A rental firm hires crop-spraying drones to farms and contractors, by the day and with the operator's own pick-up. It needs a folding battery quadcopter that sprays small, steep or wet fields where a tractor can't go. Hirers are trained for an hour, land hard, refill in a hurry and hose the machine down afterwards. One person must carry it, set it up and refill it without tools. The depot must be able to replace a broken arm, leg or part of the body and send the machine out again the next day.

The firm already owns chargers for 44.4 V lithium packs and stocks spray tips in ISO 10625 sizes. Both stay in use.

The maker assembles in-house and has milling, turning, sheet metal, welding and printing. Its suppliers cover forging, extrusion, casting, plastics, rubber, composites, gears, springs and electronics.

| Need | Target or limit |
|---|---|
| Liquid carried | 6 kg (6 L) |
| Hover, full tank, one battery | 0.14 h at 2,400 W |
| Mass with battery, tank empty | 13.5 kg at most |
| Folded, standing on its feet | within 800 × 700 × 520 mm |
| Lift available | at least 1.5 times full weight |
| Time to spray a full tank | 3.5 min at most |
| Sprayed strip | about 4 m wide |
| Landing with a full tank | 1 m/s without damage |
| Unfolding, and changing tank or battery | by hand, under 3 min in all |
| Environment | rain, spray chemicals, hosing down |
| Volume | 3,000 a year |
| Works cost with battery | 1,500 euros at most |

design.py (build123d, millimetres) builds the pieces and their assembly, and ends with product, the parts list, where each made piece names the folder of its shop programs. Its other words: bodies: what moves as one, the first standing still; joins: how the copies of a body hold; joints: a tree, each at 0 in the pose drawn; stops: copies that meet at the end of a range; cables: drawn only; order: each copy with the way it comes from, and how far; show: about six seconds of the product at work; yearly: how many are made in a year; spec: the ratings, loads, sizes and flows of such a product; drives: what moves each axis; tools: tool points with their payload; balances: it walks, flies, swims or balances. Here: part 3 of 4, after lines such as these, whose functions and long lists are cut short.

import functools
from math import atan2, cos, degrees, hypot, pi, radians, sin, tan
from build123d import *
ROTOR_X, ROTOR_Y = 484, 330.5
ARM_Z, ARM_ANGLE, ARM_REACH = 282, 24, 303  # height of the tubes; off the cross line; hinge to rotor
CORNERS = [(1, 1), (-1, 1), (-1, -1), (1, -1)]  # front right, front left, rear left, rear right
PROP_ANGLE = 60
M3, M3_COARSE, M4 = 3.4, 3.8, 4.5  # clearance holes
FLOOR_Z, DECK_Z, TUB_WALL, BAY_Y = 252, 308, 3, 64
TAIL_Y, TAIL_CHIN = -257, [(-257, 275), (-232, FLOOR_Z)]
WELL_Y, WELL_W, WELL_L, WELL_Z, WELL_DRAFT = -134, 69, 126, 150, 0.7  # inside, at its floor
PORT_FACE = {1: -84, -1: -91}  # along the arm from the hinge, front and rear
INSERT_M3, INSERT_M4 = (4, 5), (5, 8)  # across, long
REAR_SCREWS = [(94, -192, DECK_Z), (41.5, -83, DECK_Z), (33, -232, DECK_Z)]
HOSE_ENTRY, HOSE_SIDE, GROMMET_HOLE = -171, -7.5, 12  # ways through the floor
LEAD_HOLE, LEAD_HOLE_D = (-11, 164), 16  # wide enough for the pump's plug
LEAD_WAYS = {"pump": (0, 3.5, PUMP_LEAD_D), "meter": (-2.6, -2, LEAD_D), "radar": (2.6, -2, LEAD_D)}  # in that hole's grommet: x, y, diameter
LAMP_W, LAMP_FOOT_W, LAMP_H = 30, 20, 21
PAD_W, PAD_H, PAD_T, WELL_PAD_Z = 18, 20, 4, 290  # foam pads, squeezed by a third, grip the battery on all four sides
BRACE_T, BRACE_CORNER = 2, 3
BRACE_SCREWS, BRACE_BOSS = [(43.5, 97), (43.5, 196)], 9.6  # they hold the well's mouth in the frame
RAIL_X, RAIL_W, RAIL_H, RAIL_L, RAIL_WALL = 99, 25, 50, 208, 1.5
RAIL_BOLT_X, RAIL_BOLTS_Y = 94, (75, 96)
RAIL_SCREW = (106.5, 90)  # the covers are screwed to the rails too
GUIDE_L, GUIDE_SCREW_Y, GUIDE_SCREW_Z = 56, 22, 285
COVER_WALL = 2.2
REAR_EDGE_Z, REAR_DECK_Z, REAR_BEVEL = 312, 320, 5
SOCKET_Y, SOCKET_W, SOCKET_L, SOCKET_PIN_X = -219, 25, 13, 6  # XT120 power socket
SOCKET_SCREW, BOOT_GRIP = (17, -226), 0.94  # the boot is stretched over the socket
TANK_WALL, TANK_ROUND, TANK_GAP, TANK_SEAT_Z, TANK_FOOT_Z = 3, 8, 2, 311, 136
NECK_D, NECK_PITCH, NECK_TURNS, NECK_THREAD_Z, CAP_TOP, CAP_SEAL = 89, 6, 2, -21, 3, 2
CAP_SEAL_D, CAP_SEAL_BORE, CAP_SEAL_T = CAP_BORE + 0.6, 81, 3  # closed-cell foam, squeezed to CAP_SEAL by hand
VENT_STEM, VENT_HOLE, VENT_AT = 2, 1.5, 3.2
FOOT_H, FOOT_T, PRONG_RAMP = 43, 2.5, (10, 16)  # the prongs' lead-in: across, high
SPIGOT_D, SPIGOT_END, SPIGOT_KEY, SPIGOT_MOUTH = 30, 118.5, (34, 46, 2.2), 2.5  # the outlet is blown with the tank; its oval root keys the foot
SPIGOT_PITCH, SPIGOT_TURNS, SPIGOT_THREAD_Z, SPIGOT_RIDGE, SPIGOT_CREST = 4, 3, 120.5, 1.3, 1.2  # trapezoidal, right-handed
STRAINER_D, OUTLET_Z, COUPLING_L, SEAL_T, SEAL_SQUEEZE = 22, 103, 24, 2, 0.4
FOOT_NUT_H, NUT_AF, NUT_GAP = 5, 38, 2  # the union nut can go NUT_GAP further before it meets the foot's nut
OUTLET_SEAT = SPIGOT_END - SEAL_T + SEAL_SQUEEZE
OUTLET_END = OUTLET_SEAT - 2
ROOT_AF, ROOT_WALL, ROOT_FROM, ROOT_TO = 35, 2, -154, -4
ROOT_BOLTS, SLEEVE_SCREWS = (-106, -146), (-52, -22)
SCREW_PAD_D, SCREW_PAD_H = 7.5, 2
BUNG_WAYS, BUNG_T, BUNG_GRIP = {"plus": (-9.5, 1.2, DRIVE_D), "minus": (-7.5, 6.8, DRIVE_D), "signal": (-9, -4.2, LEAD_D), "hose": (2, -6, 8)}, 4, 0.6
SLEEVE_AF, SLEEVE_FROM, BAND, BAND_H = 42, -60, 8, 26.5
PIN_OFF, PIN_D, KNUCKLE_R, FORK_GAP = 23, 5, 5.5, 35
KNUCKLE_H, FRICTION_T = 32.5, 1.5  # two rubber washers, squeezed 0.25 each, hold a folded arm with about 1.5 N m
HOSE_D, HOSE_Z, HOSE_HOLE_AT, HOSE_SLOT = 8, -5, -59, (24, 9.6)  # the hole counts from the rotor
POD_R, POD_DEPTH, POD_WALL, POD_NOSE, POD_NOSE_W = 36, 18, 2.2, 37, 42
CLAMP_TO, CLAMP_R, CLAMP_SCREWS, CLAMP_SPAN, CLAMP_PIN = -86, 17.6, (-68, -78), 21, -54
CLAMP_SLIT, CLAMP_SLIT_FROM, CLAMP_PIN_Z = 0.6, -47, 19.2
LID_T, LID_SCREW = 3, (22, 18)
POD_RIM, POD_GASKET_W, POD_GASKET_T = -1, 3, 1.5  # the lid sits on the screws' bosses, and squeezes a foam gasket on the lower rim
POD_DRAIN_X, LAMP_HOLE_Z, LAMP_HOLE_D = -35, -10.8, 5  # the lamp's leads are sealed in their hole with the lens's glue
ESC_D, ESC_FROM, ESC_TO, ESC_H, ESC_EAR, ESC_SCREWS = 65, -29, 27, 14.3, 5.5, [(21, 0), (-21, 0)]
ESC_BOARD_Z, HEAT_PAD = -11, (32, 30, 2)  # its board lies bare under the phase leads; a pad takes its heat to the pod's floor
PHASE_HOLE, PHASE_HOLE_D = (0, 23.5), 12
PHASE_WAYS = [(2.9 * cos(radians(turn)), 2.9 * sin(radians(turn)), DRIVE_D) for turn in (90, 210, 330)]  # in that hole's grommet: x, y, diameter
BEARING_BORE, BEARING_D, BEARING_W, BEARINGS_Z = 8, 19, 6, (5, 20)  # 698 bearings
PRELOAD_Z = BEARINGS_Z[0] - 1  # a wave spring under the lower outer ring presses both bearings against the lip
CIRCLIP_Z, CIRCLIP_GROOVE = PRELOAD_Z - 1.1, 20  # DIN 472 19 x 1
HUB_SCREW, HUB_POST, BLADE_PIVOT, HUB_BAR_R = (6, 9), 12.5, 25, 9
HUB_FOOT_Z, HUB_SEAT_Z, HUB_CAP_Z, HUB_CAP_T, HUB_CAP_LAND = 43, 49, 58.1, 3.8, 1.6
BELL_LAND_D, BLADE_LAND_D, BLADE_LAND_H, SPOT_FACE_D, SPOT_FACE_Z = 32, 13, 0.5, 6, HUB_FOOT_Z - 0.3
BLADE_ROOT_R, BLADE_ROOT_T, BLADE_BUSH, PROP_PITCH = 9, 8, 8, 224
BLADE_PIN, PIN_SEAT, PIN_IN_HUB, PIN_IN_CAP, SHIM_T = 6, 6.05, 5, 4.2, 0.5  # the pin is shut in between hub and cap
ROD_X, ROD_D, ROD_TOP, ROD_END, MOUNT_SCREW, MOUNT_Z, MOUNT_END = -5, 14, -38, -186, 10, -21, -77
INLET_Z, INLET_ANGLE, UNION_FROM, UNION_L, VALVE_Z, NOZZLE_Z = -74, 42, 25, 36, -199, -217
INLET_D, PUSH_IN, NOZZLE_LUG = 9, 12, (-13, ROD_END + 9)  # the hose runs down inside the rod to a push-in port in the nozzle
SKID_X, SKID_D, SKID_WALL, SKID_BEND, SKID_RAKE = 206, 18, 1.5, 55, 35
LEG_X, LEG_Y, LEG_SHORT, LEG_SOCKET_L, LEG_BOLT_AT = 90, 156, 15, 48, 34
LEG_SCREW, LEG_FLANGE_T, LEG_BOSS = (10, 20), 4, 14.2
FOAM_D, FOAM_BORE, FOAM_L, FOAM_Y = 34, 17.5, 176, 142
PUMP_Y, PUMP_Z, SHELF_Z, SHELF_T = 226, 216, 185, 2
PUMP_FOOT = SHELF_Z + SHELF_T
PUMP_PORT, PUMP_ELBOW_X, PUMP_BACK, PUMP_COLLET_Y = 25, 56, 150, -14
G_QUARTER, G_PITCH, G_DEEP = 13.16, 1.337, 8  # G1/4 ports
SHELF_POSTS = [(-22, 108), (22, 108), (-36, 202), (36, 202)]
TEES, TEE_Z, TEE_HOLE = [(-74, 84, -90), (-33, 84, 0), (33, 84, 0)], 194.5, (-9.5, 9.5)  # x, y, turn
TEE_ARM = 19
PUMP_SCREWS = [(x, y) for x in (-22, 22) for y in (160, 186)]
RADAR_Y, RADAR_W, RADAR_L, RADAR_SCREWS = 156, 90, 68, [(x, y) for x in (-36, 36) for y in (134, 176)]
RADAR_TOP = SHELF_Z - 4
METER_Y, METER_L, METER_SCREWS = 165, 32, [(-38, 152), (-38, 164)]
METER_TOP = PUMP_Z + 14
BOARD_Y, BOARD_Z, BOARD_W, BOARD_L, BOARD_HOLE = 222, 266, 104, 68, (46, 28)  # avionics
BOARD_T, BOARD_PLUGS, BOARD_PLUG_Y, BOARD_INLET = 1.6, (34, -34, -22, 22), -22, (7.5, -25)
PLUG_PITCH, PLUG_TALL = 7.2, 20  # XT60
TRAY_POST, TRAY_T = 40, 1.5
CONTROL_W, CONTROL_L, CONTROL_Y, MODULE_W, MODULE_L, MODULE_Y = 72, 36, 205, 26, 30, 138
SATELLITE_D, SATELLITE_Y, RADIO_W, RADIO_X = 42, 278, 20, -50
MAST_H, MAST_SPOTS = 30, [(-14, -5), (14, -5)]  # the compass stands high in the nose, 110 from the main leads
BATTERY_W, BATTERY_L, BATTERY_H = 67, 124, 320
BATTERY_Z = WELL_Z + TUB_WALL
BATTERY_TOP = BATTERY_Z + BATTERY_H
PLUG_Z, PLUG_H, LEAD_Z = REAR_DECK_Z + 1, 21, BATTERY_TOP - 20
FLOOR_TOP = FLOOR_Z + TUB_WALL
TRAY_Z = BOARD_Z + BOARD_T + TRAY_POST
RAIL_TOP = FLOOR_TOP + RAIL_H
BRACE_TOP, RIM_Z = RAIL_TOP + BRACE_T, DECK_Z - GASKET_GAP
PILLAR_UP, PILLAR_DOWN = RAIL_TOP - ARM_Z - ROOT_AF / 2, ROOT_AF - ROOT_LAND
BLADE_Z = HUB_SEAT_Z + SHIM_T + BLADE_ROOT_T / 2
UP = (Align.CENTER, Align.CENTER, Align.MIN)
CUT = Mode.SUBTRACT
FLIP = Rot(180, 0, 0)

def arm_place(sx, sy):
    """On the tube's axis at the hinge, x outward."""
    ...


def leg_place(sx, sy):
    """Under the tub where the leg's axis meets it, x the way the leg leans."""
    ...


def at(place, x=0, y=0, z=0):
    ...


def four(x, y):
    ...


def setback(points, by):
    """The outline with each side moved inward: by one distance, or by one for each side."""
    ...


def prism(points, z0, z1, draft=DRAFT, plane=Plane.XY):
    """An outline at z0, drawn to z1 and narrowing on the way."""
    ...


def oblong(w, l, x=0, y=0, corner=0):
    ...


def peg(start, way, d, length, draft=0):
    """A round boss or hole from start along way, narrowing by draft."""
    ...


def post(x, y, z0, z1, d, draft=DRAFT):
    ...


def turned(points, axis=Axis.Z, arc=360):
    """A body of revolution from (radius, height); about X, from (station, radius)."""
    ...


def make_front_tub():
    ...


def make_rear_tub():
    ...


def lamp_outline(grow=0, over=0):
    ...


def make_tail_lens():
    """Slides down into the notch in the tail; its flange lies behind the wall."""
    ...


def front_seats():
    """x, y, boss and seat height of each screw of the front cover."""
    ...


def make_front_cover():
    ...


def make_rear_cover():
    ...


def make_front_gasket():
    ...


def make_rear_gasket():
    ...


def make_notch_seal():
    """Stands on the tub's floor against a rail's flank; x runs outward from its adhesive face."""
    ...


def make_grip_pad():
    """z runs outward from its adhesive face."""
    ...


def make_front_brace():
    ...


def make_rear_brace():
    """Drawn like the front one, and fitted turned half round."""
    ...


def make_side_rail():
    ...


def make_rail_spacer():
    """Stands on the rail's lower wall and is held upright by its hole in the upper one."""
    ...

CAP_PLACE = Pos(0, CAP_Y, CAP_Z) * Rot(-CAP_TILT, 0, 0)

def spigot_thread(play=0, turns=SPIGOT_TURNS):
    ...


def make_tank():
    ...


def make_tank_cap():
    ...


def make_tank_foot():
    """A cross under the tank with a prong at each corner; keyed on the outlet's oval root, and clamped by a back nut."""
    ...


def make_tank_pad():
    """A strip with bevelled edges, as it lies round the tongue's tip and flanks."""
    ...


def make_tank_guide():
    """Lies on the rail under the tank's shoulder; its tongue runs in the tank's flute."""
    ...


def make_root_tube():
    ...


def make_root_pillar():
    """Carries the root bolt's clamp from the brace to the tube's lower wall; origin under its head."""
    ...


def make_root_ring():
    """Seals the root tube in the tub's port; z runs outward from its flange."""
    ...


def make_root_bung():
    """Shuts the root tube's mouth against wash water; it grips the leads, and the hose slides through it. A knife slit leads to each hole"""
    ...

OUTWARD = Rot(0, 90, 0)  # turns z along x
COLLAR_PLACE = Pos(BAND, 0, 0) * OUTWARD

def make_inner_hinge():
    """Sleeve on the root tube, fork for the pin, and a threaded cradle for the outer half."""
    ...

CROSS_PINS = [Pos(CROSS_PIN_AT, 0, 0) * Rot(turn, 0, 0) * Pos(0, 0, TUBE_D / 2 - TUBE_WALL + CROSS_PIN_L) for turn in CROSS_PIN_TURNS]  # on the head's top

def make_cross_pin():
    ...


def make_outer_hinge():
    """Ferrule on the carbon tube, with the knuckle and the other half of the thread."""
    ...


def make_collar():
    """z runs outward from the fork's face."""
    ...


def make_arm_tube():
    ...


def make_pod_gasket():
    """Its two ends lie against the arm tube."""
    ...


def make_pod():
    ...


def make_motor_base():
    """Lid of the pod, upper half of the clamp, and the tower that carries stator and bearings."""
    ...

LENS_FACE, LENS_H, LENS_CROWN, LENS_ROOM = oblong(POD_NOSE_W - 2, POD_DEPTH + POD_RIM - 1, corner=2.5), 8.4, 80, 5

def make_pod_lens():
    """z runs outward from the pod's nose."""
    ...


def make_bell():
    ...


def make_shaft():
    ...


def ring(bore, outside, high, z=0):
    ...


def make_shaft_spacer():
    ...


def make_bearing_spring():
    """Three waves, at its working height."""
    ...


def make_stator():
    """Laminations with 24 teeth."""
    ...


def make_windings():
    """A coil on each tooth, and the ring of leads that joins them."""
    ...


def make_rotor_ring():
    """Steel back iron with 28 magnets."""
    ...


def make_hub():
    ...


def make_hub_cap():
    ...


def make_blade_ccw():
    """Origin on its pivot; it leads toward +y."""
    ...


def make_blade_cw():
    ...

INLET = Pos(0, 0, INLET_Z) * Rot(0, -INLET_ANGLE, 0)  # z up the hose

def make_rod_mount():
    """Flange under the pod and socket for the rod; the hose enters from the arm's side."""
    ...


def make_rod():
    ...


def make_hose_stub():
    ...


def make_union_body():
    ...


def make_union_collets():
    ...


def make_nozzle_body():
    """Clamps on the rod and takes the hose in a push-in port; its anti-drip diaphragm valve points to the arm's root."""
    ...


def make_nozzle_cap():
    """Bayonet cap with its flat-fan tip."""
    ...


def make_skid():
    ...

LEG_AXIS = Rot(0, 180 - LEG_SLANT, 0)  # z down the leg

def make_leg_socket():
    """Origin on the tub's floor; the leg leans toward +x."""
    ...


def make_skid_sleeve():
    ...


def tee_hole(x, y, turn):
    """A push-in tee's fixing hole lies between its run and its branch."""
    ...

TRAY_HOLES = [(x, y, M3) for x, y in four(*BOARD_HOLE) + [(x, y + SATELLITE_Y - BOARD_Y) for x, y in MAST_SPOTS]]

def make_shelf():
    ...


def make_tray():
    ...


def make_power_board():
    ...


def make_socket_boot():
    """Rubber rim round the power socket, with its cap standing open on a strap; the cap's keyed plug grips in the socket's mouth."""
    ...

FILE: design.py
# ---------------------------------------------------------------- bought units

def case(w, l, z0, z1, r=3, x=0, y=0):
    with BuildPart() as box:
        with BuildSketch(Plane.XY.offset(z0)):
            with Locations((x, y)):
                RectangleRounded(w, l, r)
        extrude(amount=z1 - z0)
    return box.part


def make_battery():
    with BuildPart() as pack:
        add(case(BATTERY_W, BATTERY_L, BATTERY_Z, BATTERY_TOP - 38, 4, y=WELL_Y))
        chamfer(pack.edges().group_by(Axis.Z)[0], 2)
        add([case(5, 2, BATTERY_Z, BATTERY_TOP, 0.8, x, WELL_Y + y) for x, y in four(BATTERY_W / 4, BATTERY_L / 2)], mode=CUT)  # grooves down its ends
    return pack.part

def make_battery_cap():
    top, back = BATTERY_TOP, WELL_Y - BATTERY_L / 2
    with BuildPart() as cap:
        add(case(BATTERY_W + 3, BATTERY_L + 3, top - 38, top - 26, 3, y=WELL_Y))
        add(case(BATTERY_W - 2, BATTERY_L - 2, top - 26, top - 2, 3, y=WELL_Y))
        add([case(16, 20, top - 26, top, 2, x, WELL_Y + y) for x, y in four(BATTERY_W / 2 - 8, BATTERY_L / 2 - 10)])
        add(case(26, 8, LEAD_Z - 8, LEAD_Z + 8, 2, y=back))
        add([case(4, 44, top - 22, top - 9, 0.5, side * (BATTERY_W / 2 - 0.5), WELL_Y - 12) for side in (1, -1)], mode=CUT)
        # charge lamps and button
        add([post(22, WELL_Y + y, top - 2, top - 2.6, 3.5, 0) for y in (-26, -16, -6, 4)] + [post(22, WELL_Y + 19, top - 2, top - 2.6, 8, 0)], mode=CUT)
    return cap.part


def make_battery_strap():
    top, half = BATTERY_TOP - 2, BATTERY_L / 2 - 4
    with BuildPart() as strap:
        with BuildSketch(Plane.YZ):
            with BuildLine():
                ThreePointArc((WELL_Y - half, top), (WELL_Y, top + 17), (WELL_Y + half, top))
                Line((WELL_Y + half, top), (WELL_Y + half - 4, top))
                ThreePointArc((WELL_Y + half - 4, top), (WELL_Y, top + 15), (WELL_Y - half + 4, top))
                Line((WELL_Y - half + 4, top), (WELL_Y - half, top))
            make_face()
        extrude(amount=10, both=True)
    return strap.part


def make_battery_lead():
    start, r = WELL_Y - BATTERY_L / 2 - 4, 15
    with BuildPart() as lead:
        with BuildLine(Plane.YZ) as path:
            FilletPolyline((start, LEAD_Z), (SOCKET_Y, LEAD_Z), (SOCKET_Y, PLUG_Z + PLUG_H), radius=r)
        with BuildSketch(Plane(path.line @ 0, z_dir=path.line % 0)):
            Circle(2.8)
        sweep()
    return lead.part


def plug_nose(play):
    """The XT120's nose, bevelled at one end so that it mates one way only."""
    w, l = SOCKET_W / 2 - 2 + play, SOCKET_L / 2 - 2 + play
    return [(-w, -l), (w - 2.5, -l), (w, 2.5 - l), (w, l - 2.5), (w - 2.5, l), (-w, l)]


def plug_key(play, deep):
    return Pos(0, SOCKET_Y, 0) * prism(plug_nose(play), PLUG_Z - deep, PLUG_Z, 0)


def make_battery_plug():
    with BuildPart() as plug:
        add(case(SOCKET_W - 1, SOCKET_L - 1, PLUG_Z, PLUG_Z + PLUG_H, 2.5, y=SOCKET_Y))
        add(plug_key(0, 10))
    return plug.part


def make_power_socket():
    with BuildPart() as socket:
        add(case(SOCKET_W, SOCKET_L, DECK_Z - 20, PLUG_Z, 0.5, y=SOCKET_Y))
        add(case(2 * SOCKET_SCREW[0] + 8, 13, DECK_Z, DECK_Z + 2.5, 3, y=SOCKET_SCREW[1] + 2.5))
        add(plug_key(0.05, 10.5), mode=CUT)
        add([post(side * SOCKET_SCREW[0], SOCKET_SCREW[1], DECK_Z, DECK_Z + 3, M3, 0) for side in (1, -1)], mode=CUT)
    return socket.part


def make_tail_lamp():
    with BuildPart() as lamp:
        add(prism(oblong(LAMP_W + 2, LAMP_H - 2, y=RIM_Z - LAMP_H / 2 - 1), -TAIL_Y - 5.4, -TAIL_Y - 7, 0, Plane.XZ))
        add(prism(setback(lamp_outline(), 4), -TAIL_Y - 5.4, -TAIL_Y - 2, 0, Plane.XZ))
    return lamp.part


def make_pod_lamp():
    """Three green LEDs on a strip, behind the lens."""
    y = LAMP_HOLE_Z - (POD_RIM - POD_DEPTH) / 2
    with BuildPart() as lamp:
        add(prism(oblong(31, 8, y=y), LENS_ROOM - 4, LENS_ROOM - 2.4, 0))
        add([prism(oblong(8, 6, x, y), LENS_ROOM - 2.4, LENS_ROOM, 0) for x in (-10, 0, 10)])
    return lamp.part


def make_speed_controller():
    """A round board, potted, with two flats, a notch for each screw of the lid, and a bay with three solder eyes that an iron reaches from below."""
    bay = lambda z0, z1: case(PHASE_HOLE_D + 5, 2 * PHASE_HOLE_D + 10, z0, z1, 8, PHASE_HOLE[0], PHASE_HOLE[1] + PHASE_HOLE_D / 2 + 2.5)
    with BuildPart() as controller:
        with BuildSketch(Plane.XY.offset(-ESC_H)):
            Circle(ESC_D / 2)
            with Locations(((ESC_FROM + ESC_TO) / 2, 0)):
                Rectangle(ESC_TO - ESC_FROM, ESC_D, mode=Mode.INTERSECT)
            with Locations([(LID_SCREW[0] + 2.5, side * (LID_SCREW[1] + 2)) for side in (1, -1)]):
                Circle(8.5, mode=CUT)
        extrude(amount=ESC_H)
        add([bay(ESC_BOARD_Z, 0), bay(-ESC_H, ESC_BOARD_Z - BOARD_T)], mode=CUT)
        add([post(PHASE_HOLE[0] + x, PHASE_HOLE[1] + y, 0, -ESC_H, 2, 0) for x, y, _ in PHASE_WAYS], mode=CUT)
        with Locations([Pos(x, y, -ESC_H) * FLIP for x, y in ESC_SCREWS]):
            CounterBoreHole(M3 / 2, 3.25, ESC_H - ESC_EAR)
    return controller.part


def make_satellite_receiver():
    with BuildPart() as receiver:
        add(post(0, 0, 0, 13, SATELLITE_D, 0))
        add([post(x, y, 0, 7, 3, 0) for x, y in MAST_SPOTS], mode=CUT)
    return receiver.part


def make_pump():
    """Diaphragm head in front, motor behind it, a foot below."""
    with BuildPart() as pump:
        add(case(2 * PUMP_PORT, 28, PUMP_FOOT + 2, PUMP_Z + 27, 7, y=PUMP_Y))
        add(case(2 * PUMP_PORT - 10, 6, PUMP_FOOT + 6, PUMP_Z + 23, 2.5, y=PUMP_Y + 15))
        # seams: down the valve cover, and between the head and its diaphragm plate
        add([prism(oblong(1, 2, x, PUMP_Y + 18), PUMP_FOOT, PUMP_Z + 27, 0) for x in (-6, 6)], mode=CUT)
        add([prism(oblong(2, 1, side * PUMP_PORT, PUMP_Y - 10), PUMP_FOOT, PUMP_Z + 27, 0) for side in (1, -1)], mode=CUT)
        add(peg((0, PUMP_Y - 14, PUMP_Z), (0, -1, 0), 48, PUMP_Y - 14 - PUMP_BACK))
        add(case(54, 38, PUMP_FOOT, PUMP_FOOT + 8, 4, y=173))
        add(peg((0, PUMP_BACK, PUMP_Z), (0, 1, 0), 8.06, 20), mode=CUT)
        add([post(x, y, PUMP_FOOT, PUMP_FOOT + 8, 3, 0) for x, y in PUMP_SCREWS], mode=CUT)
        add([peg((side * PUMP_PORT, PUMP_Y, PUMP_Z), (-side, 0, 0), G_QUARTER, G_DEEP + 2) for side in (1, -1)], mode=CUT)
        add(peg((-PUMP_PORT, PUMP_Y, PUMP_Z), (1, 0, 0), 6, 2 * PUMP_PORT), mode=CUT)
    return pump.part


def make_pump_rotor():
    with BuildPart() as rotor:
        add(peg((0, PUMP_BACK - 0.5, PUMP_Z), (0, -1, 0), 42, 24))
        add(peg((0, PUMP_BACK - 1, PUMP_Z), (0, 1, 0), 8, 21))
        add([peg((x, PUMP_BACK - 25, PUMP_Z + z), (0, 1, 0), 8, 4) for x, z in four(9, 9)], mode=CUT)
    return rotor.part


def make_pump_nipple():
    """x runs outward from the pump's axis."""
    with BuildPart() as nipple:
        with BuildSketch(Plane.YZ.offset(PUMP_PORT)):
            RegularPolygon(7, 6, major_radius=False)
        extrude(amount=11)
        add(peg((PUMP_PORT, 0, 0), (-1, 0, 0), G_QUARTER, G_DEEP))
        add(peg((PUMP_PORT + 11, 0, 0), (1, 0, 0), 10, 8))
        add(peg((0, 0, 0), (1, 0, 0), 6, PUMP_ELBOW_X), mode=CUT)
    return nipple.part


def make_pump_elbow():
    with BuildPart() as elbow:
        add(peg((PUMP_PORT + 11, 0, 0), (1, 0, 0), 15, PUMP_ELBOW_X - PUMP_PORT - 11))
        add(peg((PUMP_ELBOW_X, 9, 0), (0, -1, 0), 18, 9 - PUMP_COLLET_Y))
        add([peg((PUMP_PORT + 11, 0, 0), (1, 0, 0), 10, 8), peg((0, 0, 0), (1, 0, 0), 6, PUMP_ELBOW_X)], mode=CUT)
        add([peg((PUMP_ELBOW_X, PUMP_COLLET_Y, 0), (0, 1, 0), 11, 7), peg((PUMP_ELBOW_X, PUMP_COLLET_Y, 0), (0, 1, 0), HOSE_D, 18)], mode=CUT)
    return elbow.part


def make_pump_collet():
    with BuildPart() as collet:
        add([ring(HOSE_D, 19, 4), ring(HOSE_D, 11, 7, -7)])
    return collet.part


def make_flow_meter():
    """In line with the pump's outlet, on a bracket; the sensor sits on top."""
    x, start, (foot_x, _) = -PUMP_ELBOW_X, METER_Y - METER_L / 2, METER_SCREWS[0]
    with BuildPart() as meter:
        add([peg((x, start, PUMP_Z), (0, 1, 0), 14, METER_L), peg((x, start + 7, PUMP_Z), (0, 1, 0), 19, METER_L - 14)])
        add(case(12, 14, PUMP_Z, METER_TOP, 2, x, METER_Y))
        add([case(10, 21, PUMP_FOOT, PUMP_FOOT + 8, 2, foot_x, METER_Y - 7), case(4, 12, PUMP_FOOT, PUMP_Z + 2, 1, foot_x - 5, METER_Y - 2),
             case(10, 12, PUMP_Z - 2, PUMP_Z + 2, 1, x + 9, METER_Y - 2)])
        add(peg((x, start, PUMP_Z), (0, 1, 0), HOSE_D, METER_L), mode=CUT)
        add([post(*spot, PUMP_FOOT, PUMP_FOOT + 8, 3, 0) for spot in METER_SCREWS], mode=CUT)
    return meter.part


def make_tee():
    with BuildPart() as tee:
        add(peg((-TEE_ARM, 0, 0), (1, 0, 0), 14, 2 * TEE_ARM))
        add(peg((0, 0, 0), (0, 1, 0), 13.6, TEE_ARM))
        add(case(10, 10, PUMP_FOOT - TEE_Z, 1, 3, *TEE_HOLE))
        add([peg((-TEE_ARM, 0, 0), (1, 0, 0), HOSE_D, 2 * TEE_ARM), peg((0, 0, 0), (0, 1, 0), HOSE_D - 0.2, TEE_ARM)], mode=CUT)
        add(post(*TEE_HOLE, -10, 1, 3, 0), mode=CUT)
    return tee.part


def make_radar():
    with BuildPart() as radar:
        add(case(RADAR_W, RADAR_L, RADAR_TOP - 11, RADAR_TOP, 8, y=RADAR_Y))
        add(case(RADAR_W - 6, RADAR_L - 6, RADAR_TOP - 14, RADAR_TOP - 11, 8, y=RADAR_Y))
        add(case(RADAR_W, RADAR_L, RADAR_TOP - 28, RADAR_TOP - 14, 8, y=RADAR_Y))
        chamfer(radar.edges().group_by(Axis.Z)[0], 4)
        add([post(x, y, RADAR_TOP, SHELF_Z, 9, 0) for x, y in RADAR_SCREWS])
        add([post(x, y, SHELF_Z, SHELF_Z - 8, 3, 0) for x, y in RADAR_SCREWS], mode=CUT)
    return radar.part


def make_tank_outlet():
    """Goes up through the tank's spigot from outside: a strainer above its flange, a G1/4 stem below."""
    z, r, top = OUTLET_SEAT, STRAINER_D / 2, TANK_FOOT_Z + 30
    with BuildPart() as outlet:
        add(turned([(4, OUTLET_END - G_DEEP), (G_QUARTER / 2, OUTLET_END - G_DEEP), (G_QUARTER / 2, OUTLET_END), (SPIGOT_D / 2 - 0.2, OUTLET_END),
                    (SPIGOT_D / 2 - 0.2, z), (r, z), (r, top - 1), (r - 1, top), (0, top), (0, top - 2), (r - 2, top - 2), (r - 2, z + 3), (4, z)]))
        with Locations([(0, 0, TANK_FOOT_Z + height) for height in (-8, 4, 13, 22)]):
            Cylinder(2.5, 24, rotation=(90, 0, 0), mode=CUT)
            Cylinder(2.5, 24, rotation=(0, 90, 0), mode=CUT)
    return outlet.part


def spigot_bore(top, bottom):
    """The threaded bore of a nut on the spigot."""
    groove = spigot_thread(0.2, 1)
    return [post(0, 0, top, bottom, SPIGOT_D + 0.4, 0)] + [Pos(0, 0, n * SPIGOT_PITCH) * groove for n in range(-1, SPIGOT_TURNS + 1)]


def make_foot_nut():
    """Back nut: it clamps the foot under the tank, and has nothing to do with the seal."""
    top = TANK_FOOT_Z - FOOT_T
    with BuildPart() as nut:
        add([hex_socket(NUT_AF, top, FOOT_NUT_H), post(0, 0, top, top - 1.5, 48, 0)])
        for cut in spigot_bore(top, top - FOOT_NUT_H):
            add(cut, mode=CUT)
    return nut.part


def make_outlet_nut():
    """Union nut: its lip draws the outlet's flange onto the seal, which is its only stop."""
    top = TANK_FOOT_Z - FOOT_T - FOOT_NUT_H - NUT_GAP
    with BuildPart() as nut:
        add(hex_socket(NUT_AF, top, top - OUTLET_END + 2))
        for cut in spigot_bore(top, OUTLET_END) + [post(0, 0, OUTLET_END, OUTLET_END - 2, STRAINER_D, 0)]:
            add(cut, mode=CUT)
    return nut.part


def make_outlet_coupling():
    with BuildPart() as coupling:
        add([post(0, 0, OUTLET_Z - 8, OUTLET_END, 20, 0), peg((0, 0, OUTLET_Z), (0, 1, 0), 15, COUPLING_L)])
        add(post(0, 0, OUTLET_END - G_DEEP - 1, OUTLET_END, G_QUARTER, 0), mode=CUT)
        add([post(0, 0, OUTLET_Z - 5, OUTLET_END, 9, 0), peg((0, 0, OUTLET_Z), (0, 1, 0), HOSE_D, COUPLING_L)], mode=CUT)
    return coupling.part


def make_outlet_seal():
    return ring(STRAINER_D, SPIGOT_D, SEAL_T, OUTLET_SEAT)


def make_cap_seal():
    return ring(CAP_SEAL_BORE, CAP_SEAL_D, CAP_SEAL_T, -CAP_TOP - CAP_SEAL_T)


def make_vent_valve():
    """Lets air in as the tank empties; its umbrella lies over the air holes from below."""
    r, z = VENT_STEM / 2, -CAP_TOP
    with BuildPart() as valve:
        add(turned([(0, z - 1.2), (2, z - 1.1), (5, z - 0.5), (5, z), (r, z), (r, 0), (r + 0.5, 0), (r + 0.5, 0.4), (r - 0.3, 1.5), (0, 1.5)]))
    return valve.part


def grommet(hole, ways):
    """For a hole in a tub's floor or a pod's lid, with ways as (x, y, diameter)."""
    r = hole / 2
    with BuildPart() as part:
        add(turned([(0, -1.5), (r + 2, -1.5), (r + 2, 0), (r, 0), (r, TUB_WALL), (r + 1, TUB_WALL), (r + 0.5, TUB_WALL + 1.5), (0, TUB_WALL + 1.5)]))
        add([post(x, y, -2, TUB_WALL + 2, d, 0) for x, y, d in ways], mode=CUT)
    return part.part


def make_drive_plug():
    """XT60 socket on the board with its plug in."""
    with BuildPart() as plug:
        add(prism([(-4.1, -7.8), (4.1, -7.8), (4.1, 5), (1.6, 7.8), (-1.6, 7.8), (-4.1, 5)], 0, PLUG_TALL, 0))
    return plug.part


# ---------------------------------------------------------------- standard parts

def hex_socket(across, top, depth):
    return prism([(across / 2 / cos(pi / 6) * cos(k * pi / 3), across / 2 / cos(pi / 6) * sin(k * pi / 3)) for k in range(6)], top - depth, top, 0)


def button_screw(d, length):
    """ISO 7380."""
    r, high, key = {3: (2.85, 1.65, 2), 4: (3.8, 2.2, 2.5), 5: (4.75, 2.75, 3)}[d]
    with BuildPart() as screw:
        add(turned([(0, -length), (0.38 * d, -length), (d / 2, 0.12 * d - length), (d / 2, 0), (r, 0), (r, 0.15 * high), (0.88 * r, 0.5 * high),
                    (0.68 * r, 0.82 * high), (0.45 * r, high), (0, high)]))
        add(hex_socket(key, high, 0.65 * high), mode=CUT)
    return screw.part


def cap_screw(d, length):
    """ISO 4762."""
    r, key = {3: (2.75, 2.5), 4: (3.5, 3), 5: (4.25, 4)}[d]
    with BuildPart() as screw:
        add(turned([(0, -length), (0.38 * d, -length), (d / 2, 0.12 * d - length), (d / 2, 0), (r, 0), (r, 0.9 * d), (0.9 * r, d), (0, d)]))
        add(hex_socket(key, d, 0.55 * d), mode=CUT)
    return screw.part


def lock_nut(d):
    """ISO 10511."""
    across, body, high = {4: (7, 3.2, 5), 5: (8, 4.7, 6.2)}[d]
    with BuildPart() as nut:
        add(hex_socket(across, body, body))
        add(post(0, 0, body, high, 0.94 * across, 15))
        add(post(0, 0, 0, high, d, 0), mode=CUT)
    return nut.part


def flange_nut():
    """M4, serrated."""
    with BuildPart() as nut:
        add([hex_socket(7, 4.6, 4.6), turned([(0, 0), (5, 0), (5, 0.8), (3.4, 1.5), (0, 1.5)])])
        Hole(2)
    return nut.part


def standoff(length):
    """M3, male at the bottom, female at the top."""
    with BuildPart() as part:
        add(hex_socket(5.5, length, length))
        add(post(0, 0, 0, -6, 3, 0))
        add(post(0, 0, length, length - 8, 3, 0), mode=CUT)
    return part.part


def dowel(d, length):
    with BuildPart() as pin:
        Cylinder(d / 2, length, align=UP)
        chamfer(pin.edges().filter_by(GeomType.CIRCLE), d / 10)
    return pin.part


def make_circlip():
    """DIN 472 19 x 1, sprung into its groove."""
    outer = CIRCLIP_GROOVE / 2
    with BuildPart() as clip:
        with BuildSketch():
            Circle(outer)
            with Locations((0, -0.44)):
                Circle(outer - 1.76, mode=CUT)
            with Locations(*[(side * 4.5, -6.5) for side in (1, -1)]):
                Circle(2)
                Circle(1, mode=CUT)
            Rectangle(5, 2 * outer, align=(Align.CENTER, Align.MAX), mode=CUT)
        extrude(amount=1)
    return clip.part


# ---------------------------------------------------------------- places

SIDES = [Pos(), Rot(0, 0, 180)]
ARMS = [arm_place(sx, sy) for sx, sy in CORNERS]
HANDS = [sx * sy for sx, sy in CORNERS]  # 1: the rotor turns anticlockwise, and the hinge pin lies at the arm's -y
HINGES = [arm * (Pos() if hand > 0 else FLIP) for arm, hand in zip(ARMS, HANDS)]
PINS = [arm * Pos(0, -hand * PIN_OFF, 0) for arm, hand in zip(ARMS, HANDS)]
PODS = [arm * Pos(ARM_REACH, 0, 0) for arm in ARMS]
RODS = [pod * Pos(ROD_X, 0, 0) for pod in PODS]
LEGS = [leg_place(sx, sy) for sx, sy in CORNERS]
ROTORS = [Pos(sx * ROTOR_X, sy * ROTOR_Y, ARM_Z) * Rot(0, 0, -sx * sy * PROP_ANGLE) for sx, sy in CORNERS]
PIVOTS = [rotor * Rot(0, 0, turn) * Pos(BLADE_PIVOT, 0, 0) for rotor in ROTORS for turn in (0, 180)]
LENSES = [pod * Pos(POD_NOSE, 0, 0) * Rot(0, 2.5, 0) * Pos(0, 0, (POD_RIM - POD_DEPTH) / 2) * Location(Plane.YZ) for pod in PODS]
PUMP_SIDES = [Pos(0, PUMP_Y, PUMP_Z) * Rot(0, turn, 0) for turn in (0, 180)]
BOARD = Pos(0, BOARD_Y, BOARD_Z)
TRAY = Pos(0, BOARD_Y, TRAY_Z)
TRAY_TOP = TRAY * Pos(0, 0, TRAY_T)
RAIL_BOLTS = [side * Pos(RAIL_BOLT_X, end * y, 0) for side in SIDES for y in RAIL_BOLTS_Y for end in (1, -1)]
FRONT_SEATS = [(side * x, y, z, seat) for x, y, z, seat in front_seats() for side in (1, -1)]
REAR_SEATS = [(side * x, y, z) for x, y, z in REAR_SCREWS for side in (1, -1)]
SOCKET_SEATS = [(side * SOCKET_SCREW[0], SOCKET_SCREW[1], DECK_Z) for side in (1, -1)]
BOARD_SEATS = [(x, y + BOARD_Y, BOARD_Z) for x, y in four(*BOARD_HOLE)]
BRACE_SEATS = [(side * x, -y, RAIL_TOP) for side in (-1, 1) for x, y in BRACE_SCREWS]
ROOT_TOPS = [arm * Pos(s, 0, ROOT_AF / 2) for arm in ARMS for s in ROOT_BOLTS]
WELL_SPREAD = (WELL_PAD_Z - BATTERY_Z) * tan(radians(WELL_DRAFT))
WELL_PADS = [Pos(0, WELL_Y, WELL_PAD_Z) * Rot(0, 0, turn) * Pos(0, across / 2 + WELL_SPREAD, 0) * Rot(90 - WELL_DRAFT, 0, 0)
             for turn, across in ((0, WELL_L), (90, WELL_W), (180, WELL_L), (270, WELL_W))]
NOTCH_SEALS = [side * Pos(RAIL_X, end * (BAY_Y + 2), FLOOR_TOP) * flank * Pos(RAIL_W / 2, 0, 0) for side in SIDES for flank in SIDES for end in (1, -1)]
SATELLITE = Pos(0, SATELLITE_Y, TRAY_Z + TRAY_T + MAST_H)
ENTRIES = [at(arm, HOSE_ENTRY, hand * HOSE_SIDE)[:2] for arm, hand in zip(ARMS, HANDS)]

if __name__ == "__main__":
    m3x8, m3x10, m3x12, m3x20 = (button_screw(3, length) for length in (8, 10, 12, 20))
    insert_m3, insert_m4 = ring(3, INSERT_M3[0], INSERT_M3[1], -INSERT_M3[1]), ring(4, INSERT_M4[0], INSERT_M4[1], -INSERT_M4[1])
    nut_m4 = lock_nut(4)

    def each(piece, places):
        return [place * piece for place in places]

    assembly = Compound(children=[
        Pos() * make_front_tub(),  # Front tub-1
        Pos() * make_rear_tub(),  # Rear tub-1
        Pos() * make_front_cover(),  # Front cover-1
        Pos() * make_rear_cover(),  # Rear cover-1
        *each(make_side_rail(), [side * Pos(RAIL_X, 0, FLOOR_TOP + RAIL_H / 2) for side in SIDES]),  # Side rail
        *each(make_tank_guide(), SIDES),  # Tank guide
        *each(m3x8, [side * Pos(RAIL_X - RAIL_W / 2 - 3, end * GUIDE_SCREW_Y, GUIDE_SCREW_Z) * Rot(0, -90, 0) for side in SIDES for end in (1, -1)]),  # Guide screw
        *each(make_notch_seal(), NOTCH_SEALS),  # Notch seal
        *each(make_rail_spacer(), [p * Pos(0, 0, FLOOR_TOP + RAIL_WALL) for p in RAIL_BOLTS]),  # Rail spacer
        Pos(0, 0, RAIL_TOP) * make_front_brace(),  # Front brace-1
        Pos(0, 0, RAIL_TOP) * Rot(0, 0, 180) * make_rear_brace(),  # Rear brace-1
        *each(m3x8, [Pos(x, y, BRACE_TOP) for x, y, _ in BRACE_SEATS]),  # Brace screw
        *each(cap_screw(4, 60), [p * Pos(0, 0, BRACE_TOP) for p in RAIL_BOLTS]),  # Rail bolt
        *each(flange_nut(), [p * Pos(0, 0, FLOOR_Z) * FLIP for p in RAIL_BOLTS]),  # Rail nut
        Pos() * make_front_gasket(),  # Front gasket-1
        Pos() * make_rear_gasket(),  # Rear gasket-1
        *each(make_grip_pad(), WELL_PADS),  # Grip pad
        *each(make_tank_pad(), SIDES),  # Tank pad
        *each(insert_m3, [Pos(x, y, z) for x, y, z, *_ in FRONT_SEATS + BOARD_SEATS + REAR_SEATS + SOCKET_SEATS + BRACE_SEATS] + [Pos(x, y, FLOOR_Z) * FLIP for x, y in SHELF_POSTS]),  # Insert M3
        *each(insert_m4, [top * Pos(0, 0, -ROOT_AF) for top in ROOT_TOPS] + [leg * Pos(x, y, 0) * FLIP for leg in LEGS for x, y in four(*LEG_SCREW)]),  # Insert M4
        *each(grommet(GROMMET_HOLE, [(0, 0, HOSE_D + 0.2)]), [Pos(x, y, FLOOR_Z) for x, y in ENTRIES]),  # Grommet
        Pos(*LEAD_HOLE, FLOOR_Z) * grommet(LEAD_HOLE_D, LEAD_WAYS.values()),  # Lead grommet-1
        *each(m3x10, [Pos(x, y, seat) for x, y, z, seat in FRONT_SEATS]),  # Front cover screw
        *each(m3x10, [Pos(side * RAIL_SCREW[0], RAIL_SCREW[1], DECK_Z + COVER_WALL) for side in (1, -1)]),  # Saddle screw
        *each(m3x20, [Pos(x, y, REAR_DECK_Z - 0.5) for x, y, z in REAR_SEATS] + [Pos(side * RAIL_SCREW[0], -RAIL_SCREW[1], REAR_DECK_Z - 0.5) for side in (1, -1)]),  # Rear cover screw
        Pos() * make_tail_lens(),  # Tail lens-1
        Pos() * make_tail_lamp(),  # Tail lamp-1
        Pos() * make_power_socket(),  # Power socket-1
        *each(m3x8, [Pos(x, y, z + 2.5) for x, y, z in SOCKET_SEATS]),  # Socket screw
        Pos(0, SOCKET_Y, 0) * make_socket_boot(),  # Socket boot-1
        Pos() * make_battery(),  # Battery-1
        Pos() * make_battery_cap(),  # Battery cap-1
        Pos() * make_battery_strap(),  # Battery strap-1
        Pos(-SOCKET_PIN_X, 0, 0) * make_battery_lead(),  # Battery plus lead-1
        Pos(SOCKET_PIN_X, 0, 0) * make_battery_lead(),  # Battery minus lead-1
        Pos() * make_battery_plug(),  # Battery plug-1
        Pos() * make_tank(),  # Tank-1
        CAP_PLACE * make_tank_cap(),  # Tank cap-1
        CAP_PLACE * make_cap_seal(),  # Cap seal-1
        CAP_PLACE * make_vent_valve(),  # Vent valve-1
        Pos() * make_tank_foot(),  # Tank foot-1
        Pos() * make_foot_nut(),  # Foot nut-1
        Pos() * make_tank_outlet(),  # Tank outlet-1
        Pos() * make_outlet_seal(),  # Outlet seal-1
        Pos() * make_outlet_nut(),  # Outlet nut-1
        Pos() * make_outlet_coupling(),  # Outlet coupling-1
        *each(make_skid(), SIDES),  # Skid
        *each(make_skid_sleeve(), [Pos(x, y, FOAM_D / 2) * Rot(90, 0, 0) for x, y in four(SKID_X, FOAM_Y)]),  # Skid sleeve
        *each(make_leg_socket(), LEGS),  # Leg socket
        *each(button_screw(4, 35), [leg * LEG_AXIS * Pos(0, LEG_BOSS, LEG_BOLT_AT) * Rot(-90, 0, 0) for leg in LEGS]),  # Leg bolt
        *each(nut_m4, [leg * LEG_AXIS * Pos(0, -LEG_BOSS, LEG_BOLT_AT) * Rot(90, 0, 0) for leg in LEGS]),  # Leg nut
        *each(cap_screw(4, 12), [leg * Pos(x, y, -LEG_FLANGE_T) * FLIP for leg in LEGS for x, y in four(*LEG_SCREW)]),  # Leg screw
        *each(make_root_tube(), ARMS),  # Root tube
        *each(make_root_ring(), [arm * Pos(PORT_FACE[sy], 0, 0) * OUTWARD for arm, (sx, sy) in zip(ARMS, CORNERS)]),  # Root ring
        *each(make_root_bung(), [arm * Pos(ROOT_TO - BUNG_T / 2, 0, 0) * Location(Plane.YZ) * Rot(0, 90 - 90 * hand, 0) for arm, hand in zip(ARMS, HANDS)]),  # Root bung
        *each(make_root_pillar(), ROOT_TOPS),  # Root pillar
        *each(cap_screw(4, 50), [top * Pos(0, 0, PILLAR_UP + BRACE_T) for top in ROOT_TOPS]),  # Root bolt
        *each(make_inner_hinge(), HINGES),  # Inner hinge
        *each(m3x10, [arm * Rot(turn, 0, 0) * Pos(s, 0, SLEEVE_AF / 2 + SCREW_PAD_H) for arm in ARMS for turn in (0, 90, 180, 270) for s in SLEEVE_SCREWS]),  # Hinge screw
        *each(button_screw(5, 60), [pin * Pos(0, 0, BAND_H) for pin in PINS]),  # Hinge pin
        *each(lock_nut(5), [pin * Pos(0, 0, -BAND_H) * FLIP for pin in PINS]),  # Hinge nut
        *each(make_outer_hinge(), HINGES),  # Outer hinge
        *each(ring(5.3, 2 * KNUCKLE_R, FRICTION_T), [pin * end * Pos(0, 0, KNUCKLE_H / 2) for pin in PINS for end in (Pos(), FLIP)]),  # Friction washer
        *each(make_cross_pin(), [hinge * place for hinge in HINGES for place in CROSS_PINS]),  # Cross pin
        *each(make_collar(), [hinge * COLLAR_PLACE for hinge in HINGES]),  # Lock collar
        *each(make_arm_tube(), ARMS),  # Arm tube
        *each(make_pod(), PODS),  # Pod
        *each(make_motor_base(), PODS),  # Motor base
        *each(m3x10, [pod * Pos(x, side * CLAMP_SPAN, -5.5) * FLIP for pod in PODS for x in CLAMP_SCREWS for side in (1, -1)]),  # Clamp screw
        *each(button_screw(3, 22), [pod * Pos(LID_SCREW[0], side * LID_SCREW[1], -POD_DEPTH) * FLIP for pod in PODS for side in (1, -1)]),  # Pod screw
        *each(button_screw(4, 6), [pod * Pos(CLAMP_PIN, 0, CLAMP_PIN_Z) for pod in PODS]),  # Locating screw
        *each(make_pod_gasket(), PODS),  # Pod gasket
        *each(grommet(PHASE_HOLE_D, PHASE_WAYS), [pod * Pos(*PHASE_HOLE, 0) for pod in PODS]),  # Phase grommet
        *each(make_speed_controller(), PODS),  # Speed controller
        *each(m3x10, [pod * Pos(x, y, -ESC_EAR) * FLIP for pod in PODS for x, y in ESC_SCREWS]),  # Controller screw
        *each(case(*HEAT_PAD[:2], 0, HEAT_PAD[2]), [pod * Pos(0, 0, POD_WALL - POD_DEPTH) for pod in PODS]),  # Heat pad
        *each(make_pod_lens(), LENSES),  # Pod lens
        *each(make_pod_lamp(), LENSES),  # Pod lamp
        *each(make_stator(), PODS),  # Motor stator
        *each(make_windings(), PODS),  # Motor windings

        *each(ring(11.6, BEARING_D, BEARING_W), [pod * Pos(0, 0, z) for pod in PODS for z in BEARINGS_Z]),  # Bearing outer ring
        *each(ring(BEARING_BORE, 11.5, BEARING_W), [pod * Pos(0, 0, z) for pod in PODS for z in BEARINGS_Z]),  # Bearing inner ring
        *each(make_bearing_spring(), [pod * Pos(0, 0, PRELOAD_Z) for pod in PODS]),  # Bearing spring
        *each(make_shaft_spacer(), [rotor * Pos(0, 0, BEARINGS_Z[0] + BEARING_W) for rotor in ROTORS]),  # Shaft spacer
        *each(make_circlip(), [pod * Pos(0, 0, PRELOAD_Z - 1) for pod in PODS]),  # Circlip
        *each(make_shaft(), ROTORS),  # Motor shaft
        *each(ring(5.3, 10, 1), [rotor * Pos(0, 0, BEARINGS_Z[0] - 1) for rotor in ROTORS]),  # Shaft washer
        *each(button_screw(5, 8), [rotor * Pos(0, 0, BEARINGS_Z[0] - 1) * FLIP for rotor in ROTORS]),  # Shaft screw
        *each(make_bell(), ROTORS),  # Motor bell
        *each(make_rotor_ring(), ROTORS),  # Motor rotor
        *each(make_hub(), ROTORS),  # Propeller hub
        *each(cap_screw(3, 10), [rotor * Pos(x, y, SPOT_FACE_Z) for rotor in ROTORS for x, y in four(*HUB_SCREW)]),  # Hub screw
        *each(make_hub_cap(), ROTORS),  # Hub cap
        *each(m3x12, [rotor * Pos(side * HUB_POST, 0, HUB_CAP_Z + HUB_CAP_T) for rotor in ROTORS for side in (1, -1)]),  # Hub cap screw
        *each(dowel(BLADE_PIN, 18), [pivot * Pos(0, 0, HUB_SEAT_Z - PIN_IN_HUB) for pivot in PIVOTS]),  # Blade pin
        *each(ring(6.2, 12, SHIM_T), [pivot * Pos(0, 0, HUB_SEAT_Z) for pivot in PIVOTS]),  # Blade washer
        *each(ring(6.4, 12, 0.5), [pivot * Pos(0, 0, BLADE_Z + BLADE_ROOT_T / 2 + 0.05) for pivot in PIVOTS]),  # Wave washer
        *each(ring(BLADE_PIN + 0.06, BLADE_BUSH, BLADE_ROOT_T), [pivot * Pos(0, 0, BLADE_Z - BLADE_ROOT_T / 2) for pivot in PIVOTS]),  # Blade bush
        *each(make_blade_ccw(), [PIVOTS[k] * Pos(0, 0, BLADE_Z) for k in (0, 1, 4, 5)]),  # Propeller blade CCW
        *each(make_blade_cw(), [PIVOTS[k] * Pos(0, 0, BLADE_Z) for k in (2, 3, 6, 7)]),  # Propeller blade CW
        *each(make_rod_mount(), RODS),  # Rod mount
        *each(m3x8, [rod * Pos(x, y, MOUNT_Z - 3.5) * FLIP for rod in RODS for x, y in four(MOUNT_SCREW, MOUNT_SCREW)]),  # Mount screw
        *each(make_rod(), RODS),  # Spray rod
        *each(make_hose_stub(), RODS),  # Hose stub
        *each(make_union_body(), [rod * INLET * Pos(0, 0, UNION_FROM) for rod in RODS]),  # Hose union
        *each(make_union_collets(), [rod * INLET * Pos(0, 0, UNION_FROM) for rod in RODS]),  # Union collets
        *each(make_nozzle_body(), RODS),  # Nozzle body
        *each(make_nozzle_cap(), RODS),  # Nozzle cap
        *each(m3x10, [rod * Pos(NOZZLE_LUG[0], 4.5, NOZZLE_LUG[1]) * Rot(-90, 0, 0) for rod in RODS]),  # Nozzle screw
        *each(standoff(FLOOR_Z - PUMP_FOOT), [Pos(x, y, FLOOR_Z) * FLIP for x, y in SHELF_POSTS]),  # Shelf post
        Pos(0, 0, SHELF_Z) * make_shelf(),  # Pump shelf-1
        *each(m3x8, [Pos(x, y, SHELF_Z) * FLIP for x, y in SHELF_POSTS + PUMP_SCREWS + METER_SCREWS + [tee_hole(*tee) for tee in TEES]]
              + [Pos(x, y, PUMP_FOOT) for x, y in RADAR_SCREWS]),  # Shelf screw
        Pos() * make_pump(),  # Pump-1
        Pos() * make_pump_rotor(),  # Pump rotor-1
        *each(make_pump_nipple(), PUMP_SIDES),  # Pump nipple
        *each(make_pump_elbow(), PUMP_SIDES),  # Pump elbow
        *each(make_pump_collet(), [side * Pos(PUMP_ELBOW_X, PUMP_COLLET_Y, 0) * Rot(90, 0, 0) for side in PUMP_SIDES]),  # Pump collet
        Pos() * make_flow_meter(),  # Flow meter-1
        *each(make_tee(), [Pos(x, y, TEE_Z) * Rot(0, 0, turn) for x, y, turn in TEES]),  # Hose tee
        Pos() * make_radar(),  # Height radar-1
        BOARD * make_power_board(),  # Power board-1
        *each(make_drive_plug(), [BOARD * Pos(x, BOARD_PLUG_Y, BOARD_T) for x in BOARD_PLUGS]),  # Drive plug
        *each(standoff(TRAY_POST), [Pos(x, y, z + BOARD_T) for x, y, z in BOARD_SEATS]),  # Tray post
        TRAY * make_tray(),  # Controller tray-1
        *each(m3x8, [TRAY_TOP * Pos(x, y, 0) for x, y, _ in TRAY_HOLES[:4]] + [TRAY * Pos(x, y, 0) * FLIP for x, y, _ in TRAY_HOLES[4:]]),  # Tray screw
        *each(standoff(MAST_H), [SATELLITE * Pos(x, y, 0) * FLIP for x, y in MAST_SPOTS]),  # Compass post
        Pos(0, CONTROL_Y, TRAY_Z + TRAY_T) * case(CONTROL_W, CONTROL_L, 0, 18),  # Flight controller-1
        SATELLITE * make_satellite_receiver(),  # Satellite receiver-1
        TRAY_TOP * Pos(RADIO_X, 1, 0) * case(RADIO_W, 34, 0, 12),  # Radio receiver-1
        Pos(0, MODULE_Y, RAIL_TOP) * case(MODULE_W, MODULE_L, -12, 0),  # Power module-1
    ])


# ---------------------------------------------------------------- product

def names(piece, first=1, count=1):
    return [f"{piece}-{k}" for k in range(first, first + count)]


def of_arm(k, *pieces):
    """The copies on arm k (0 to 3) of each piece, given as its name, or as (name, copies on each arm)."""
    pieces = [p if isinstance(p, tuple) else (p, 1) for p in pieces]
    return [name for piece, count in pieces for name in names(piece, k * count + 1, count)]


def way(place, x=0, y=0, z=0):
    return [round(v, 4) for v in Vector(at(place, x, y, z)) - Vector(at(place))]


def made(folder, material, finish, **more):
    return {"folder": folder, "material": material, "finish": finish, **more}


def bought(name, finish, grams, material, **more):
    return {"bought": name, "finish": finish, "grams": grams, "material": material, **more}


def thread(d, pitch, start, end, male=False):
    return {"male": male, "d": d, "pitch": pitch, "from": list(start), "to": list(end)}


def tapped(spots, z0, z1):
    return [thread(3, 0.5, (x, y, z0), (x, y, z1)) for x, y in spots]


def put(copies, source=(0, 0, 1), travel=30, **more):
    return {"put": [copies] if isinstance(copies, str) else list(copies), "from": list(source), "travel": travel, **more}


def screwed(copy, centre, axis, lead, turning, sliding):
    return {"put": [copy], "at": centre, "lead": lead, "path": [[round(v * length, 3) for v in axis] for length in (turning, sliding)]}


def first(*copies):
    return {"put": list(copies)}


def group(name, *steps):
    return {"group": name, "steps": list(steps)}


ARM_NAMES = ["front right", "front left", "rear left", "rear right"]
BLADES = [f"Propeller blade {hand}-{k}" for pair in ((1, 2), (3, 4)) for hand in ("CCW", "CW") for k in pair]
BELOW = (0, 0, -1)
NYLON, BLACK, ORANGE, CAST = "PA6-GF30", "#1f1f21 plastic", "#ff8614 plastic", "aluminium A380"
MOTOR = "frameless brushless outrunner motor 6215, 180 KV, 24 slots 28 poles, 50 V 60 A, sensorless"
BATTERY = "lithium polymer battery 12S 44.4 V 11 Ah 488 Wh with protection board, thermistor and XT120 plug"
PUMP = "brushless diaphragm pump motor 48 V 60 W, 5 L/min 6 bar, with driver and bypass valve"
ELBOW = "pump hose elbow with brass G1/4 nipple and collet for 8 mm hose"
NOZZLE = "flat-fan spray nozzle 110-015 with anti-drip valve, bayonet cap, clamp for a 14 mm rod and push-in port for 8 mm tube"
UNION = "push-in straight union, 8 mm tube"
FOAM_STRIP = "self-adhesive closed-cell EPDM foam strip 2.5 x 2, cut to length, doubled over the rails"
# Every screw without a lock nut carries a pre-applied thread-locking patch, which is not drawn
SCREWS = {"Guide screw": "ISO7380 M3x8", "Brace screw": "ISO7380 M3x8", "Rail bolt": "ISO4762 M4x60", "Nozzle screw": "ISO7380 M3x10",
          "Front cover screw": "ISO7380 M3x10", "Saddle screw": "ISO7380 M3x10", "Rear cover screw": "ISO7380 M3x20", "Socket screw": "ISO7380 M3x8",
          "Leg bolt": "ISO7380 M4x35", "Leg nut": "ISO10511 M4", "Leg screw": "ISO4762 M4x12", "Root bolt": "ISO4762 M4x50",
          "Hinge screw": "ISO7380 M3x10", "Hinge pin": "ISO7380 M5x60", "Hinge nut": "ISO7040 M5", "Clamp screw": "ISO7380 M3x10",
          "Pod screw": "ISO7380 M3x22", "Locating screw": "ISO7380 M4x6", "Shaft washer": "ISO7089 M5", "Shaft screw": "ISO7380 M5x8",
          "Hub screw": "ISO4762 M3x10", "Hub cap screw": "ISO7380 M3x12", "Blade pin": "ISO2338 6x18", "Mount screw": "ISO7380 M3x8",
          "Shelf screw": "ISO7380 M3x8", "Tray screw": "ISO7380 M3x8", "Controller screw": "ISO7380 M3x10"}
STANDOFF_THREADS = lambda length: [thread(3, 0.5, (0, 0, 0), (0, 0, -6), True), thread(3, 0.5, (0, 0, length), (0, 0, length - 8))]

PIECES = {
    "Front tub": made("front_tub", NYLON, BLACK),
    "Rear tub": made("rear_tub", NYLON, BLACK),
    "Front cover": made("front_cover", "ASA", ORANGE),
    "Rear cover": made("rear_cover", "ASA", ORANGE),
    "Side rail": made("side_rail", "aluminium 6063-T6", "black anodised"),
    "Rail spacer": made("rail_spacer", "aluminium 6061-T6", "aluminium"),
    "Front brace": made("front_brace", "aluminium 5052-H32", "black anodised"),
    "Rear brace": made("rear_brace", "aluminium 5052-H32", "black anodised"),
    "Tank guide": made("tank_guide", NYLON, BLACK),
    "Tail lens": made("tail_lens", "PC", "clear"),
    "Socket boot": made("socket_boot", "rubber EPDM", "black rubber"),
    "Tank": made("tank", "HDPE", "#ececec plastic"),
    "Tank cap": made("tank_cap", "PP", "#2a2a2c plastic"),
    "Cap seal": made("cap_seal", "foam", "black foam"),
    "Tank foot": made("tank_foot", "PP", BLACK),
    "Skid": made("skid", "aluminium 6061-T6", "black anodised"),
    "Skid sleeve": made("skid_sleeve", "foam", "black foam"),
    "Leg socket": made("leg_socket", NYLON, BLACK),
    "Root tube": made("root_tube", "aluminium 6063-T6", "black anodised"),
    "Root pillar": made("root_pillar", "aluminium 6061-T6", "black anodised"),
    "Root ring": made("root_ring", "rubber EPDM", "black rubber"),
    "Root bung": made("root_bung", "foam", "black foam"),
    "Inner hinge": made("inner_hinge", NYLON, BLACK),
    "Outer hinge": made("outer_hinge", NYLON, BLACK),
    "Lock collar": made("lock_collar", NYLON, BLACK),
    "Pod": made("pod", CAST, "#1c1c1e paint"),
    "Motor base": made("motor_base", CAST, "#1c1c1e paint"),
    "Pod gasket": made("pod_gasket", "foam", "black foam"),
    "Pod lens": made("pod_lens", "PC", "clear"),
    "Shaft spacer": made("shaft_spacer", "aluminium 6061-T6", "aluminium"),
    "Motor shaft": made("motor_shaft", "stainless steel 420", "stainless steel"),
    "Motor bell": made("motor_bell", CAST, "#1c1c1e paint"),
    "Propeller hub": made("propeller_hub", CAST, "#1c1c1e paint"),
    "Hub cap": made("hub_cap", CAST, "#1c1c1e paint"),
    # each bell is balanced with its magnet ring to G6.3, and the blades are weighed and fitted in pairs that differ by 0.1 g at most
    "Propeller blade CCW": made("blade_ccw", NYLON, "#2c2c2e plastic"),
    "Propeller blade CW": made("blade_cw", NYLON, "#2c2c2e plastic"),
    "Rod mount": made("rod_mount", NYLON, BLACK),
    "Pump shelf": made("pump_shelf", "aluminium 5052-H32", "black anodised"),
    "Controller tray": made("controller_tray", "aluminium 5052-H32", "black anodised"),
    "Power board": made("power_board", "FR4", "green"),
    **{name: {"bought": size, "finish": "stainless steel", "material": "stainless steel 304"} for name, size in SCREWS.items()},
    "Insert M3": {"bought": "INSERT M3x5"},
    "Insert M4": {"bought": "INSERT M4x8"},
    "Blade washer": bought("PTFE thrust washer 6.2 x 12 x 0.5", "white plastic", 0.1, "PTFE"),
    "Bearing outer ring": {"bought": "BEARING 698"},
    "Bearing inner ring": {"bought": "BEARING 698"},
    "Cross pin": bought("grooved pin with countersunk head ISO 8747 3 x 5", "stainless steel", 0.35, "stainless steel 304"),
    "Friction washer": bought("self-adhesive rubber washer 5.3 x 11 x 1.5, 70 Shore A", "black rubber", 0.15, "rubber NBR"),
    "Blade bush": bought("wrapped bronze dry bush 6 x 8 x 8, PTFE lined", "bronze", 1.4, "phosphor bronze"),
    "Bearing spring": bought("wave spring washer for a 19 mm bearing, 18.6 x 15.3 x 0.25, free height 1.8, 25 N at 1.0", "stainless steel", 0.17,
                             "stainless spring steel", flexible=True),
    "Rail nut": bought("serrated flange nut M4, class 8, zinc plated", "zinc steel", 1.5, "steel, class 8", threads=[thread(4, 0.7, (0, 0, 0), (0, 0, 4.6))]),
    "Wave washer": bought("light wave spring washer 6.4 x 12 x 0.2, free height 1.3, 30 N/mm, drawn flat", "stainless steel", 0.1, "stainless spring steel"),
    "Circlip": bought("bore circlip DIN 472 19 x 1, groove 20 x 1.1", "stainless steel", 0.8, "stainless spring steel"),
    "Grommet": bought("rubber grommet for a 12 mm hole, 12 x 8, 3 mm panel", "black rubber", 1, "rubber", flexible=True),
    "Lead grommet": bought("split rubber grommet for a 16 mm hole, three ways, 3 mm panel", "black rubber", 1.5, "rubber", flexible=True),
    "Phase grommet": bought("rubber grommet for a 12 mm hole, three ways, 3 mm panel", "black rubber", 0.8, "rubber", flexible=True),
    "Heat pad": bought("self-adhesive silicone thermal gap pad 32 x 30 x 2, 3 W/mK", "grey rubber", 5, "silicone"),
    "Notch seal": bought("self-adhesive closed-cell EPDM foam strip 2.5 x 2, cut to 50", "black foam", 0.05, "foam"),
    "Front gasket": bought(FOAM_STRIP, "black foam", 1, "foam"),
    "Rear gasket": bought(FOAM_STRIP, "black foam", 1, "foam"),
    "Grip pad": bought("self-adhesive closed-cell EPDM foam pad 18 x 20 x 4, 80 kPa at 25%, ends bevelled", "black foam", 0.25, "foam"),
    "Tank pad": bought("self-adhesive closed-cell EPDM foam strip 20 x 6, 80 kPa at 25%, edges bevelled, cut to 40", "black foam", 0.7, "foam"),
    "Vent valve": bought("umbrella check valve 10 mm for a 3 mm wall, opens at 10 mbar", "black rubber", 0.2, "rubber FKM"),
    "Shelf post": bought("male-female hexagon standoff M3 x 65 + 6, aluminium", "black anodised", 5, "aluminium",
                         threads=STANDOFF_THREADS(FLOOR_Z - PUMP_FOOT)),
    "Tray post": bought("male-female hexagon standoff M3 x 40 + 6, aluminium", "aluminium", 3, "aluminium", threads=STANDOFF_THREADS(TRAY_POST)),
    "Compass post": bought("male-female hexagon standoff M3 x 30 + 6, aluminium", "aluminium", 2.2, "aluminium", threads=STANDOFF_THREADS(MAST_H)),
    "Arm tube": bought("woven carbon fibre tube 30 x 27, cut and drilled", "#2e2e30 plastic", 53, "carbon fibre"),
    "Spray rod": bought("woven carbon fibre tube 14 x 11, cut and drilled", "#2e2e30 plastic", 14, "carbon fibre"),
    "Motor stator": bought(MOTOR, "steel", 165, "electrical steel"),
    "Motor windings": bought(MOTOR, "copper", 85, "copper"),
    "Motor rotor": bought(MOTOR, "#1c1c1e paint", 92, "steel and neodymium"),
    "Speed controller": bought("round potted field-oriented speed controller (ESC) 12S 50 V 80 A, for a motor pod", "black plastic", 72, "epoxy and aluminium"),
    "Pod lamp": bought("green LED strip 5 V 1 W, silicone coated", "#35e035 plastic", 2, "FR4"),
    "Tail lamp": bought("green status LED module 12 V 1 W", "#35e035 plastic", 4, "FR4"),
    "Hose stub": bought("polyurethane tube 8 x 5, cut to 160", "clear", 6, "TPU", tube=HOSE_D),
    "Hose union": bought(UNION, BLACK, 4, "acetal"),
    "Union collets": bought(UNION, "#2a2ad0 plastic", 2, "acetal"),
    "Nozzle body": bought(NOZZLE, BLACK, 30, "acetal", threads=[thread(3, 0.5, (NOZZLE_LUG[0], -0.5, NOZZLE_LUG[1]), (NOZZLE_LUG[0], -4.5, NOZZLE_LUG[1]))]),
    "Nozzle cap": bought(NOZZLE, "#17b81e plastic", 7, "acetal"),
    "Battery": bought(BATTERY, "#6d7074 paint", 3400, "aluminium and lithium polymer"),
    "Battery cap": bought(BATTERY, "#c9c9cb plastic", 120, "PC"),
    "Battery strap": bought(BATTERY, "#8e8e90 plastic", 8, "nylon webbing"),
    "Battery plus lead": bought(BATTERY, "#e0281e plastic", 27, "copper and silicone"),
    "Battery minus lead": bought(BATTERY, "black plastic", 27, "copper and silicone"),
    "Battery plug": bought(BATTERY, "#ffa010 plastic", 16, "PA6 and brass"),
    "Power socket": bought("XT120 panel socket, anti-spark, 60 A continuous, 120 A burst", "#ffa010 plastic", 20, "PA6 and brass"),
    "Drive plug": bought("XT60 board socket with plug, 60 A", "yellow plastic", 8, "PA6 and brass"),
    "Tank outlet": bought("tank outlet with strainer, flange for a 30 mm spigot and G1/4 stem", "#ececec plastic", 12, "PP",
                          threads=[thread(G_QUARTER, G_PITCH, (0, 0, OUTLET_END), (0, 0, OUTLET_END - G_DEEP), True)]),
    "Foot nut": bought("flanged plastic back nut for a 30 mm spigot, trapezoidal thread of pitch 4", BLACK, 3, "PP"),
    "Outlet nut": bought("plastic union nut for a 30 mm spigot, trapezoidal thread of pitch 4", BLACK, 7, "PP"),
    "Outlet coupling": bought("self-sealing push-in elbow G1/4 for 8 mm hose, shuts when the hose is pulled", BLACK, 9, "acetal",
                              threads=[thread(G_QUARTER, G_PITCH, (0, 0, OUTLET_END), (0, 0, OUTLET_END - G_DEEP - 1))]),
    "Outlet seal": bought("flat sealing ring 22 x 30 x 2", "black rubber", 1.2, "rubber FKM"),
